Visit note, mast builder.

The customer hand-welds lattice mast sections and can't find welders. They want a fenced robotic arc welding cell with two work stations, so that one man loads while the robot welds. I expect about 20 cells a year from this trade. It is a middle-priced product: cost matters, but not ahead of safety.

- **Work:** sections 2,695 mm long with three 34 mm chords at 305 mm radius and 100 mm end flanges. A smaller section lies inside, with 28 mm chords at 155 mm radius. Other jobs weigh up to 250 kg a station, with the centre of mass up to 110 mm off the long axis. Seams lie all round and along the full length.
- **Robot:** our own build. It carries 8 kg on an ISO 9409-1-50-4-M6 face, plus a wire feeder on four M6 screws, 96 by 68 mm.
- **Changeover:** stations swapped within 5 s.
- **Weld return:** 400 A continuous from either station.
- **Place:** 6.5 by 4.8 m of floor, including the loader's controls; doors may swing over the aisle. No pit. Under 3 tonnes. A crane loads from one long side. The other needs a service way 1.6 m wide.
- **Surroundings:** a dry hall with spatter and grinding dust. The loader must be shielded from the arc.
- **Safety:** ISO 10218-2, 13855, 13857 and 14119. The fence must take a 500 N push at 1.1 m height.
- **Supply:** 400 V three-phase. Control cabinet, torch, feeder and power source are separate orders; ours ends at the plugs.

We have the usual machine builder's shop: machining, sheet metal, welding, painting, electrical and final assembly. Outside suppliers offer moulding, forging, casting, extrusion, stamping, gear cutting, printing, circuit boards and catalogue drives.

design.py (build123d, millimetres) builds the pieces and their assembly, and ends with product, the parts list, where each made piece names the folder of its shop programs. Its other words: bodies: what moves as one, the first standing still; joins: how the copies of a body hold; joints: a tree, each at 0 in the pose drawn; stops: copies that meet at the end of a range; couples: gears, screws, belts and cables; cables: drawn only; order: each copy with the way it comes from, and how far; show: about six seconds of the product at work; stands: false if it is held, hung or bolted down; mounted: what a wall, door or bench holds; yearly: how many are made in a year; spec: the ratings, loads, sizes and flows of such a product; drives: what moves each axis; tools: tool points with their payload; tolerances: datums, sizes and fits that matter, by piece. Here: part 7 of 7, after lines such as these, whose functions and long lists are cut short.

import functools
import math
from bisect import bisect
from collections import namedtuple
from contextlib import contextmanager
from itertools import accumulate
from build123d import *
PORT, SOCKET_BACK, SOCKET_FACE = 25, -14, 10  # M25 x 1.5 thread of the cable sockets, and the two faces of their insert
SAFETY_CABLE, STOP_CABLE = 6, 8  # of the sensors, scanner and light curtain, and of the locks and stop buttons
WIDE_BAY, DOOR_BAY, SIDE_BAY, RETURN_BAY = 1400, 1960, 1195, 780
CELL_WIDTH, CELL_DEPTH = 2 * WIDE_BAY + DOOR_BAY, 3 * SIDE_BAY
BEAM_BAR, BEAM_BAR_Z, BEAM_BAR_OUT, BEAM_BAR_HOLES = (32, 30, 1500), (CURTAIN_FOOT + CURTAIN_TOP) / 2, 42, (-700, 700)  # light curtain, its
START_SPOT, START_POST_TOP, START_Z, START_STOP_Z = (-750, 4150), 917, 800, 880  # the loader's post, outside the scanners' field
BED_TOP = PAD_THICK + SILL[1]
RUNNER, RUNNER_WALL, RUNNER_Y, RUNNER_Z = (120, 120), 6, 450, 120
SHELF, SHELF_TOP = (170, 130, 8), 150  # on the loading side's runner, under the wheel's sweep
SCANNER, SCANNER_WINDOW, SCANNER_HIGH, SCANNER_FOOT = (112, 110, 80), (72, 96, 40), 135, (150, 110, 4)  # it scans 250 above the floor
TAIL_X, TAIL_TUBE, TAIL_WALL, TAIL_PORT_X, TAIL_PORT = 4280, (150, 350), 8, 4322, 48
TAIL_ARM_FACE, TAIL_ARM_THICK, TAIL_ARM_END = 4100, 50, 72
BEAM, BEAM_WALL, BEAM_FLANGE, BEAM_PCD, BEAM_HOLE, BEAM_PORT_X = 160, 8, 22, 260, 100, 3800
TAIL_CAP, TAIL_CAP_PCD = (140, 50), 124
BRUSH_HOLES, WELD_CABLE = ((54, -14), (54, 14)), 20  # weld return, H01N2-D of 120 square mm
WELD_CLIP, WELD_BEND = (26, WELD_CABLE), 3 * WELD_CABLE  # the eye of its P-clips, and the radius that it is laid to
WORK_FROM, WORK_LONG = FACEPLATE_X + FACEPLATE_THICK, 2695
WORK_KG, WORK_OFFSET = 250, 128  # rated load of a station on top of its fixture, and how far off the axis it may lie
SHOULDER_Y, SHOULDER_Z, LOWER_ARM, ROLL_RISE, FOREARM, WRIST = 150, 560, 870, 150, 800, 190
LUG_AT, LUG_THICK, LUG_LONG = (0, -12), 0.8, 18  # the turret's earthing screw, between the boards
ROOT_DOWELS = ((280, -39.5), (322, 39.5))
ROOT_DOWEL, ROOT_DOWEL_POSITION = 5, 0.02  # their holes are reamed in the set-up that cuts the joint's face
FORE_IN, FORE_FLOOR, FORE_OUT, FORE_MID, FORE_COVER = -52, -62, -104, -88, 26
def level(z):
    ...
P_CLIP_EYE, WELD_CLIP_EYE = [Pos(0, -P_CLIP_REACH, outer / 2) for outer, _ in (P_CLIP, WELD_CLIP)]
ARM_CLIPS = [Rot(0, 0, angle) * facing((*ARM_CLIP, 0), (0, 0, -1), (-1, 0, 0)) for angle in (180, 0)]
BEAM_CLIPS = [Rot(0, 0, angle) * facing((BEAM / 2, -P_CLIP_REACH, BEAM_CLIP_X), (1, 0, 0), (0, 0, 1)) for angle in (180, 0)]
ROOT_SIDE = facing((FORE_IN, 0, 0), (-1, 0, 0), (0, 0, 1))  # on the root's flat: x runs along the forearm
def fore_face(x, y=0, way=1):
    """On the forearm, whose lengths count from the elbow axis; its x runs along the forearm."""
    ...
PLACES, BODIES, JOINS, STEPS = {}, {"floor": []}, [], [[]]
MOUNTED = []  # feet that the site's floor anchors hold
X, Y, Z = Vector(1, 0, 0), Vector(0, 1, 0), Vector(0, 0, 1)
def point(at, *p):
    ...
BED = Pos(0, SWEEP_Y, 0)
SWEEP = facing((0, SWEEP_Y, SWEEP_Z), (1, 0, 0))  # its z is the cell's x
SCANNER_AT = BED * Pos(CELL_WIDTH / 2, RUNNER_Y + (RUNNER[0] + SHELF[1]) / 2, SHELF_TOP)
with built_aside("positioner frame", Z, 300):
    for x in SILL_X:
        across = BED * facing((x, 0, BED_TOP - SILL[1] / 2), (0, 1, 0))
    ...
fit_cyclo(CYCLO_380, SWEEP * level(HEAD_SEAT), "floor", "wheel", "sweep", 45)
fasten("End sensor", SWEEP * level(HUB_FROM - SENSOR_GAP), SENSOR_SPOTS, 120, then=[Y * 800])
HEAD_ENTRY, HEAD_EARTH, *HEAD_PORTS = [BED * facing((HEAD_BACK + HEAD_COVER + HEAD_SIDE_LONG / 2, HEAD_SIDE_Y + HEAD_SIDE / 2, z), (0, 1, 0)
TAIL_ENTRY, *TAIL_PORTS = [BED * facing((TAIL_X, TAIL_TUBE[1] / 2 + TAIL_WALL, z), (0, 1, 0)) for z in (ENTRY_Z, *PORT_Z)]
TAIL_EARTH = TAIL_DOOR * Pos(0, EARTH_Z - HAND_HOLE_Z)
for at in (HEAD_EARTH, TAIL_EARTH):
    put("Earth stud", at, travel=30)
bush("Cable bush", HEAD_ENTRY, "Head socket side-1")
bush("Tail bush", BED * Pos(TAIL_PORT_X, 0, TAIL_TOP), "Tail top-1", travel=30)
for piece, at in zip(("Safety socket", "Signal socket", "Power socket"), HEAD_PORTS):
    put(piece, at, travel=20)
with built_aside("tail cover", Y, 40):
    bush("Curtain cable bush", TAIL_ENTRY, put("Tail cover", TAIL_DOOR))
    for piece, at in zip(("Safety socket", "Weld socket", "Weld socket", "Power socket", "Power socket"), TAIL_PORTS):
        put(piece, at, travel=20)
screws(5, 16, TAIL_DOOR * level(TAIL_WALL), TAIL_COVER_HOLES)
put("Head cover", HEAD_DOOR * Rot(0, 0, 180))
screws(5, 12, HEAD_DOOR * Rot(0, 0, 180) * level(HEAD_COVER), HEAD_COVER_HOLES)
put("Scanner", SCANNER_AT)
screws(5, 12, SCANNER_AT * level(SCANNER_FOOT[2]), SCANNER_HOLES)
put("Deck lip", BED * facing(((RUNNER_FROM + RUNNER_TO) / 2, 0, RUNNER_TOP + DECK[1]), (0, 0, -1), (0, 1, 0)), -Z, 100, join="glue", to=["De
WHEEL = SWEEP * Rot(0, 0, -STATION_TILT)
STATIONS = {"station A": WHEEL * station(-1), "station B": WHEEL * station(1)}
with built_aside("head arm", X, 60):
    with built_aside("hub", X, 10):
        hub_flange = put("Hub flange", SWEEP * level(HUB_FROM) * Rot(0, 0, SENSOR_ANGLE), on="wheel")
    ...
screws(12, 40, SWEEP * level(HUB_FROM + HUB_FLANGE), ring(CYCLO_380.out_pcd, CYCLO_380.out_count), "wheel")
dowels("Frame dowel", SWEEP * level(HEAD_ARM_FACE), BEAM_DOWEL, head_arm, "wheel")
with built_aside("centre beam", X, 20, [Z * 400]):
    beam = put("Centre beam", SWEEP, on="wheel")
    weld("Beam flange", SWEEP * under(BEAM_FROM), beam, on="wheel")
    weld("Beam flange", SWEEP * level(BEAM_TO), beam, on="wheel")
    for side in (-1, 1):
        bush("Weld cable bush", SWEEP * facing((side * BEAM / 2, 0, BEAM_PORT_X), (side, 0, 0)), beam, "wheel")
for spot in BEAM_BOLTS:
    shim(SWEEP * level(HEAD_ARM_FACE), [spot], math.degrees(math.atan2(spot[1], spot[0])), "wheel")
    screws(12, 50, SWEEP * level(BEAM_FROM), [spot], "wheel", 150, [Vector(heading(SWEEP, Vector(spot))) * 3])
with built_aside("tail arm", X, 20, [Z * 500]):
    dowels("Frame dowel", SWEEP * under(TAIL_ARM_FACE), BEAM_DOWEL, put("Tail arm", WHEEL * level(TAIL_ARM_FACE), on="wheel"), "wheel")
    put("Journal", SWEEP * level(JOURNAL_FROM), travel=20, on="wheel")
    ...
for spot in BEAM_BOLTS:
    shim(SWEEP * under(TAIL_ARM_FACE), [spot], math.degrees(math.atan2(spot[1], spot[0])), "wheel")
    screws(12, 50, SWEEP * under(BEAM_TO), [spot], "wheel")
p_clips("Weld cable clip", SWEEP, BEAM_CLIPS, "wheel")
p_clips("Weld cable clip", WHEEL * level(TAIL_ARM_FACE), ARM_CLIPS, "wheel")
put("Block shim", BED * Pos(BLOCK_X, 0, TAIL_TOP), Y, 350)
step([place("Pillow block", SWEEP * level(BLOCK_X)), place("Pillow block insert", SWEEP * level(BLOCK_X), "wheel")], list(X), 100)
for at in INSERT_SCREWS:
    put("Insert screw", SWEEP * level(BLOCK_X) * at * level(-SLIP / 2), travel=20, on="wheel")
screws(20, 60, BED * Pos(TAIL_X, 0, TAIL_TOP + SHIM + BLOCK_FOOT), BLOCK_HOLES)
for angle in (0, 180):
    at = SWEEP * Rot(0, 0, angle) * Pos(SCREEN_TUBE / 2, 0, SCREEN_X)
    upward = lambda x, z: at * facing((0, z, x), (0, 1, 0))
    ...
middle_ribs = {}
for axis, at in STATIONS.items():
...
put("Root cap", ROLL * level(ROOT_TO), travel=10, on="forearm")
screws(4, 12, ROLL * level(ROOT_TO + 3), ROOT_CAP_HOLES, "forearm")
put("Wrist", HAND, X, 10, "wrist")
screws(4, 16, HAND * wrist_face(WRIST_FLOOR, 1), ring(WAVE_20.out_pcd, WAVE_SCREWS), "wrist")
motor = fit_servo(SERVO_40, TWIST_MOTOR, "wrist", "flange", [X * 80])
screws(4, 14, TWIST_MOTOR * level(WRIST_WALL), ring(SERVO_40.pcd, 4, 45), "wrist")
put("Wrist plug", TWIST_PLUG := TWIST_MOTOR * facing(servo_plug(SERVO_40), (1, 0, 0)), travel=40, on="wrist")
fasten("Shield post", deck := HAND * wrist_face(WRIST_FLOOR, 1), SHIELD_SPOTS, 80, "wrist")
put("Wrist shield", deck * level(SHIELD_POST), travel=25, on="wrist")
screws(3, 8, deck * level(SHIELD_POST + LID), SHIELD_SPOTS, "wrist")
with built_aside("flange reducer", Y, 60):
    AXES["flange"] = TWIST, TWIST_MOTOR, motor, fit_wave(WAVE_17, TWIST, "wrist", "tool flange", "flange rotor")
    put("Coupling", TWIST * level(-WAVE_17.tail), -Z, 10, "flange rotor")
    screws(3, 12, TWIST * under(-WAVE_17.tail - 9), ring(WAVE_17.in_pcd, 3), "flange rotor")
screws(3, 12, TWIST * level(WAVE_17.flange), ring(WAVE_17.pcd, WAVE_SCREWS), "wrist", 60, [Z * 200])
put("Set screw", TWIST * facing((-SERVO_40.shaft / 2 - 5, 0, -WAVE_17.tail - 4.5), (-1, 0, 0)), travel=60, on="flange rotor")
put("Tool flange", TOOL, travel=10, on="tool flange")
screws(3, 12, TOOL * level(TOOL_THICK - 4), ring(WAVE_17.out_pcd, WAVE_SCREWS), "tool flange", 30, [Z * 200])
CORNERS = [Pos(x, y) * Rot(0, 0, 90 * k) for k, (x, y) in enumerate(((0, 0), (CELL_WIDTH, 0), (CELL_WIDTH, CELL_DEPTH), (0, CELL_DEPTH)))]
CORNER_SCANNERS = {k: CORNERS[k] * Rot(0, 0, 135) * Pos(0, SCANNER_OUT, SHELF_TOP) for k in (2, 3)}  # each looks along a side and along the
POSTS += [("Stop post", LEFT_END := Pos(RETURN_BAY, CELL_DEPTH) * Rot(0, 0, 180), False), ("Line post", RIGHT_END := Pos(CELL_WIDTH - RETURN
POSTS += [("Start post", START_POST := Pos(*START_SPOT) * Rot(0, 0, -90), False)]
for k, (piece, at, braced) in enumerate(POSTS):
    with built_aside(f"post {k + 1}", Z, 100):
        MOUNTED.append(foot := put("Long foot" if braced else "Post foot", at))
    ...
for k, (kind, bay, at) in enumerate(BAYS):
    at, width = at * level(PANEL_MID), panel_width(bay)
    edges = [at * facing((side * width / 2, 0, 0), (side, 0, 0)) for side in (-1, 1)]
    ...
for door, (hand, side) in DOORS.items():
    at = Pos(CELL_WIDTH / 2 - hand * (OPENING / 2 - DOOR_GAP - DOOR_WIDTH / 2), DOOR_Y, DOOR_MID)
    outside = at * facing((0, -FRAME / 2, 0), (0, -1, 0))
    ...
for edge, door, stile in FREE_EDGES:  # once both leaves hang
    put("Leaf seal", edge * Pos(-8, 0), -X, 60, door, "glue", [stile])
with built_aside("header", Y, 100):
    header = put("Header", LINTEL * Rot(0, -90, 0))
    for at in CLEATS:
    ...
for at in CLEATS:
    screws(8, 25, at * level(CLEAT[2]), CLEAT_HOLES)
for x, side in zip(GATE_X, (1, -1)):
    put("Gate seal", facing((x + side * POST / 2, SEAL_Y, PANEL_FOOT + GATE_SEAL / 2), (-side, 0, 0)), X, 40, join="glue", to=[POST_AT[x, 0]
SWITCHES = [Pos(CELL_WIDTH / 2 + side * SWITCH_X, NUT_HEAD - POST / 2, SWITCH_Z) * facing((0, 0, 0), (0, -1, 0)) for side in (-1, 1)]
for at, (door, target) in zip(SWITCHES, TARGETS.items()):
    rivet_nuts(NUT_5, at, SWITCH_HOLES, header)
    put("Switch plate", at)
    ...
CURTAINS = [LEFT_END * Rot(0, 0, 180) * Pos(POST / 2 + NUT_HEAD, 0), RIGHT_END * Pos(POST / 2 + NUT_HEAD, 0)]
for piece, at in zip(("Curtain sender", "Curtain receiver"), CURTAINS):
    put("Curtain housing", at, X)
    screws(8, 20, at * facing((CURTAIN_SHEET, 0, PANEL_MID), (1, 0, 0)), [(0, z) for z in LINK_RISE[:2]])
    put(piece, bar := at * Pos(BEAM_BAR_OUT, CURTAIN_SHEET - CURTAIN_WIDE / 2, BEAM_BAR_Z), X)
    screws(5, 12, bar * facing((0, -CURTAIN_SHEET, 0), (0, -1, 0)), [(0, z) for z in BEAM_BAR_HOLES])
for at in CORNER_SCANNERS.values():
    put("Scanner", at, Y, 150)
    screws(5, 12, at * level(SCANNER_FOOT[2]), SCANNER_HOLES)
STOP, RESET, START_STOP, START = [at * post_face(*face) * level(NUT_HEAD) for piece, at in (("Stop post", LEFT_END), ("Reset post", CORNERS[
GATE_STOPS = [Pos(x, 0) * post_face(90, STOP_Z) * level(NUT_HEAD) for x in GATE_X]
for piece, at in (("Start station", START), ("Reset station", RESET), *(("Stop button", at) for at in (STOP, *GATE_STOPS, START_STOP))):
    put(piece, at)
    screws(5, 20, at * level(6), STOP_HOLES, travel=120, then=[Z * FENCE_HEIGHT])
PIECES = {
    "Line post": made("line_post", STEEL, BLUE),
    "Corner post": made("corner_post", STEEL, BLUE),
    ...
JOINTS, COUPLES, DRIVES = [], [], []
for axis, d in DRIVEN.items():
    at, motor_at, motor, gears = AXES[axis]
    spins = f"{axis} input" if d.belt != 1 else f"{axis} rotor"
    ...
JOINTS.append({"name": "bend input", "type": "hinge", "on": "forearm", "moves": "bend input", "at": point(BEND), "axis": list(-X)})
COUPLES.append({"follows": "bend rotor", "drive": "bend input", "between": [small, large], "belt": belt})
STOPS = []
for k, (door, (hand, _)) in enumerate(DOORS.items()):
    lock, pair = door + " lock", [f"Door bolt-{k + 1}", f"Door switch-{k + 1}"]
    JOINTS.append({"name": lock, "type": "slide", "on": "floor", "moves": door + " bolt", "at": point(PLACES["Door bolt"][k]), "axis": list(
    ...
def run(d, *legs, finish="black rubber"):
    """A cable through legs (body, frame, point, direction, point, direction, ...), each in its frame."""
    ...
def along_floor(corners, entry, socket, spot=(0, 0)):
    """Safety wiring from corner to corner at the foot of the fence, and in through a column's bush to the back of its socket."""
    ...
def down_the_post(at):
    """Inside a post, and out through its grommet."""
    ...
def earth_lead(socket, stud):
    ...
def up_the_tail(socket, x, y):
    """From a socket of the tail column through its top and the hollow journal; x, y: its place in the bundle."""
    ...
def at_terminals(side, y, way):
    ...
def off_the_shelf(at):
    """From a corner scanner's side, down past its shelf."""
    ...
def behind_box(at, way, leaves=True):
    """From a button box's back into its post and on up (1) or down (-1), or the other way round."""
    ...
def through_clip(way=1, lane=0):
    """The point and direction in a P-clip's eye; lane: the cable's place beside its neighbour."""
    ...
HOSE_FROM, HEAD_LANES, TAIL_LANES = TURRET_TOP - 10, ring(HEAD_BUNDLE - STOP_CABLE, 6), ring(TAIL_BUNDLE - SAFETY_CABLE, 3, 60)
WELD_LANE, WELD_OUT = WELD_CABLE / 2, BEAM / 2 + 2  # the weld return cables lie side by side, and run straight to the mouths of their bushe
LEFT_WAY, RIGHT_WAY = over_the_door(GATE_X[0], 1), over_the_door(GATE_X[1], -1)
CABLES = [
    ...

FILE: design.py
    *[run(WELD_CABLE, *up_the_tail(port, 0, side * WELD_LANE),
          ("wheel", SWEEP, (side * WELD_LANE, 0, BEAM_PORT_X + WELD_BEND), -Z, (side * (WELD_LANE + WELD_BEND), 0, BEAM_PORT_X), X * side,
           (side * WELD_OUT, 0, BEAM_PORT_X), X * side, (side * (WELD_OUT + WELD_BEND), 0, BEAM_PORT_X + WELD_BEND), Z),
          ("wheel", SWEEP * on_beam * WELD_CLIP_EYE, *through_clip()), ("wheel", WHEEL * level(TAIL_ARM_FACE) * on_arm * WELD_CLIP_EYE, *through_clip(-1)),
          ("wheel", STATIONS[axis], (68, 0, TAIL_ARM_FACE - TAIL_CAP[1] - 10), -X))
      for axis, port, side, on_beam, on_arm in zip(STATIONS, TAIL_PORTS[1:], (-1, 1), BEAM_CLIPS, ARM_CLIPS)],
    run(STOP_CABLE, behind_box(GATE_STOPS[1], 1), ("floor", Pos(), RIGHT_WAY[0], Z, RIGHT_WAY[1], -X, RIGHT_WAY[2], -X), ("floor", SWITCHES[1], (34, 0, -30), -X, (4.5, 0, 4), Z)),
    run(STOP_CABLE, ("floor", SWITCHES[1], (-4.5, 0, 4), -Z, (-34, 0, -30), -X), ("floor", SWITCHES[0], (34, 0, -30), -X, (4.5, 0, 4), Z)),
    run(STOP_CABLE, ("floor", SWITCHES[0], (-4.5, 0, 4), -Z, (-34, 0, -30), -X), ("floor", Pos(), LEFT_WAY[2], -X, LEFT_WAY[1], -X, LEFT_WAY[0], -Z), behind_box(GATE_STOPS[0], 1, False)),
    run(STOP_CABLE, behind_box(GATE_STOPS[0], -1), down_the_post(Pos(WIDE_BAY, 0)), *along_floor([(WIDE_BAY, 75), (190, 75), (190, 2990), (580, 2990), (580, 2900)], HEAD_ENTRY, HEAD_PORTS[0], HEAD_LANES[3])),
    run(SAFETY_CABLE, behind_box(RESET, -1), down_the_post(CORNERS[0]), *along_floor([(0, 75), (178, 75), (178, 3002), (592, 3002), (592, 2900)], HEAD_ENTRY, HEAD_PORTS[0], HEAD_LANES[4])),
    run(STOP_CABLE, behind_box(START_STOP, -1), behind_box(START, 1, False)),
    run(STOP_CABLE, behind_box(START, -1), down_the_post(START_POST), *along_floor([(START_SPOT[0] + 60, START_SPOT[1]), (40, 3400), (604, 3400), (604, 2900)], HEAD_ENTRY, HEAD_PORTS[0], HEAD_LANES[5])),
    run(SAFETY_CABLE, off_the_shelf(CORNER_SCANNERS[3]), *along_floor([(10, 3740), (160, 3740), (160, 3440), (616, 3440), (616, 2900)], HEAD_ENTRY, HEAD_PORTS[0], HEAD_LANES[2])),
    run(STOP_CABLE, behind_box(STOP, -1), down_the_post(LEFT_END), *along_floor([(RETURN_BAY, 3500), (628, 3500), (628, 2900)], HEAD_ENTRY, HEAD_PORTS[0], HEAD_LANES[1])),
    run(SAFETY_CABLE, ("floor", CURTAINS[0], (BEAM_BAR_OUT, -12, BEAM_BAR_Z - BEAM_BAR[2] / 2), -Z, (BEAM_BAR_OUT, -12, 70), -Z),
        *along_floor([(852, 3460), (640, 3460), (640, 2900)], HEAD_ENTRY, HEAD_PORTS[0], HEAD_LANES[0])),
    run(SAFETY_CABLE, ("floor", CURTAINS[1], (BEAM_BAR_OUT, -12, BEAM_BAR_Z - BEAM_BAR[2] / 2), -Z, (BEAM_BAR_OUT, -12, 70), -Z),
        *along_floor([(3908, 3500), (TAIL_X, 3500), (TAIL_X, 2900)], TAIL_ENTRY, TAIL_PORTS[0], TAIL_LANES[0])),
    run(SAFETY_CABLE, off_the_shelf(CORNER_SCANNERS[2]), *along_floor([(CELL_WIDTH + 155, 3575), (CELL_WIDTH + 155, 3440), (TAIL_X + 12, 3440), (TAIL_X + 12, 2900)], TAIL_ENTRY, TAIL_PORTS[0], TAIL_LANES[2])),
    run(SAFETY_CABLE, ("floor", SCANNER_AT, (SCANNER[0] / 2, 0, 30), X), ("floor", BED, *[v for x in (2640, 4000) for v in ((x, RUNNER_Y + (RUNNER[0] + SAFETY_CABLE) / 2, SHELF_TOP), X)], (4110, 516, BED_TOP + 16), X, (4200, 480, BED_TOP + 22), (1, -0.6, 0.2)),
        ("floor", TAIL_ENTRY * Pos(*TAIL_LANES[1]), (0, 0, 100), -Z, (0, 0, 4), -Z, (0, 0, -30), -Z), ("floor", TAIL_PORTS[0] * Pos(*TAIL_LANES[1]), (0, 0, -30), Z, (0, 0, SOCKET_BACK), Z)),
    earth_lead(ARM_POWER, ARM_EARTH), earth_lead(HEAD_PORTS[2], HEAD_EARTH), earth_lead(TAIL_PORTS[4], TAIL_EARTH),
    run(3, at_terminals(-1, -28, -X), ("turret", TERMINALS, (-24, -42, 6), (0, -1, -1), (-12, -48, -12), (1, 0, -0.8)), ("turret", LUG, (0, -LUG_LONG, 2.4), Y), finish="green plastic"),
]

SHOW = [{"move": {"waist": 28, "shoulder": 3, "elbow": 4, "roll": -20, "bend": 70, "flange": -60, "station B": 90}, "seconds": 1.2},
        {"move": {"waist": -32, "roll": 25, "flange": 60, "station A": 90}, "seconds": 2.4, "steady": True},
        {"move": {"waist": 0, "shoulder": -40, "elbow": 10, "roll": 0, "bend": 20, "flange": 0, "station A": 0}, "seconds": 1.2},
        {"move": {"sweep": 180, "station A": -270, "station B": 0}, "seconds": 4}]

product = {
    "name": "Robotic arc welding cell",
    "yearly": 20,
    "pieces": PIECES,
    "bodies": BODIES,
    "joins": JOINS,
    "joints": JOINTS,
    "stops": STOPS,
    "couples": COUPLES,
    "drives": DRIVES,
    "tools": [{"on": "Tool flange-1", "at": point(HAND, 0, 0, WRIST), "payload_kg": 8},
              *[{"on": middle_ribs[axis], "at": point(at, -WORK_OFFSET, 0, WORK_FROM + WORK_LONG / 2), "payload_kg": WORK_KG} for axis, at in STATIONS.items()]],
    "tolerances": {piece: {"features": [{"at": point(face, *spot, -ROOT_DOWEL), "size": "H7", "position": ROOT_DOWEL_POSITION} for spot in ROOT_DOWELS]}
                   for piece, face in (("Forearm root", ROOT_SIDE), ("Forearm", fore_face(FORE_FLOOR, 0, -1)))},
    "cables": CABLES,
    "order": STEPS[0],
    "stands": False,
    "mounted": MOUNTED,
    "show": SHOW,
    "spec": {"size": [5800, 4290, None], "volts": 400, "grams": 2500000},
}
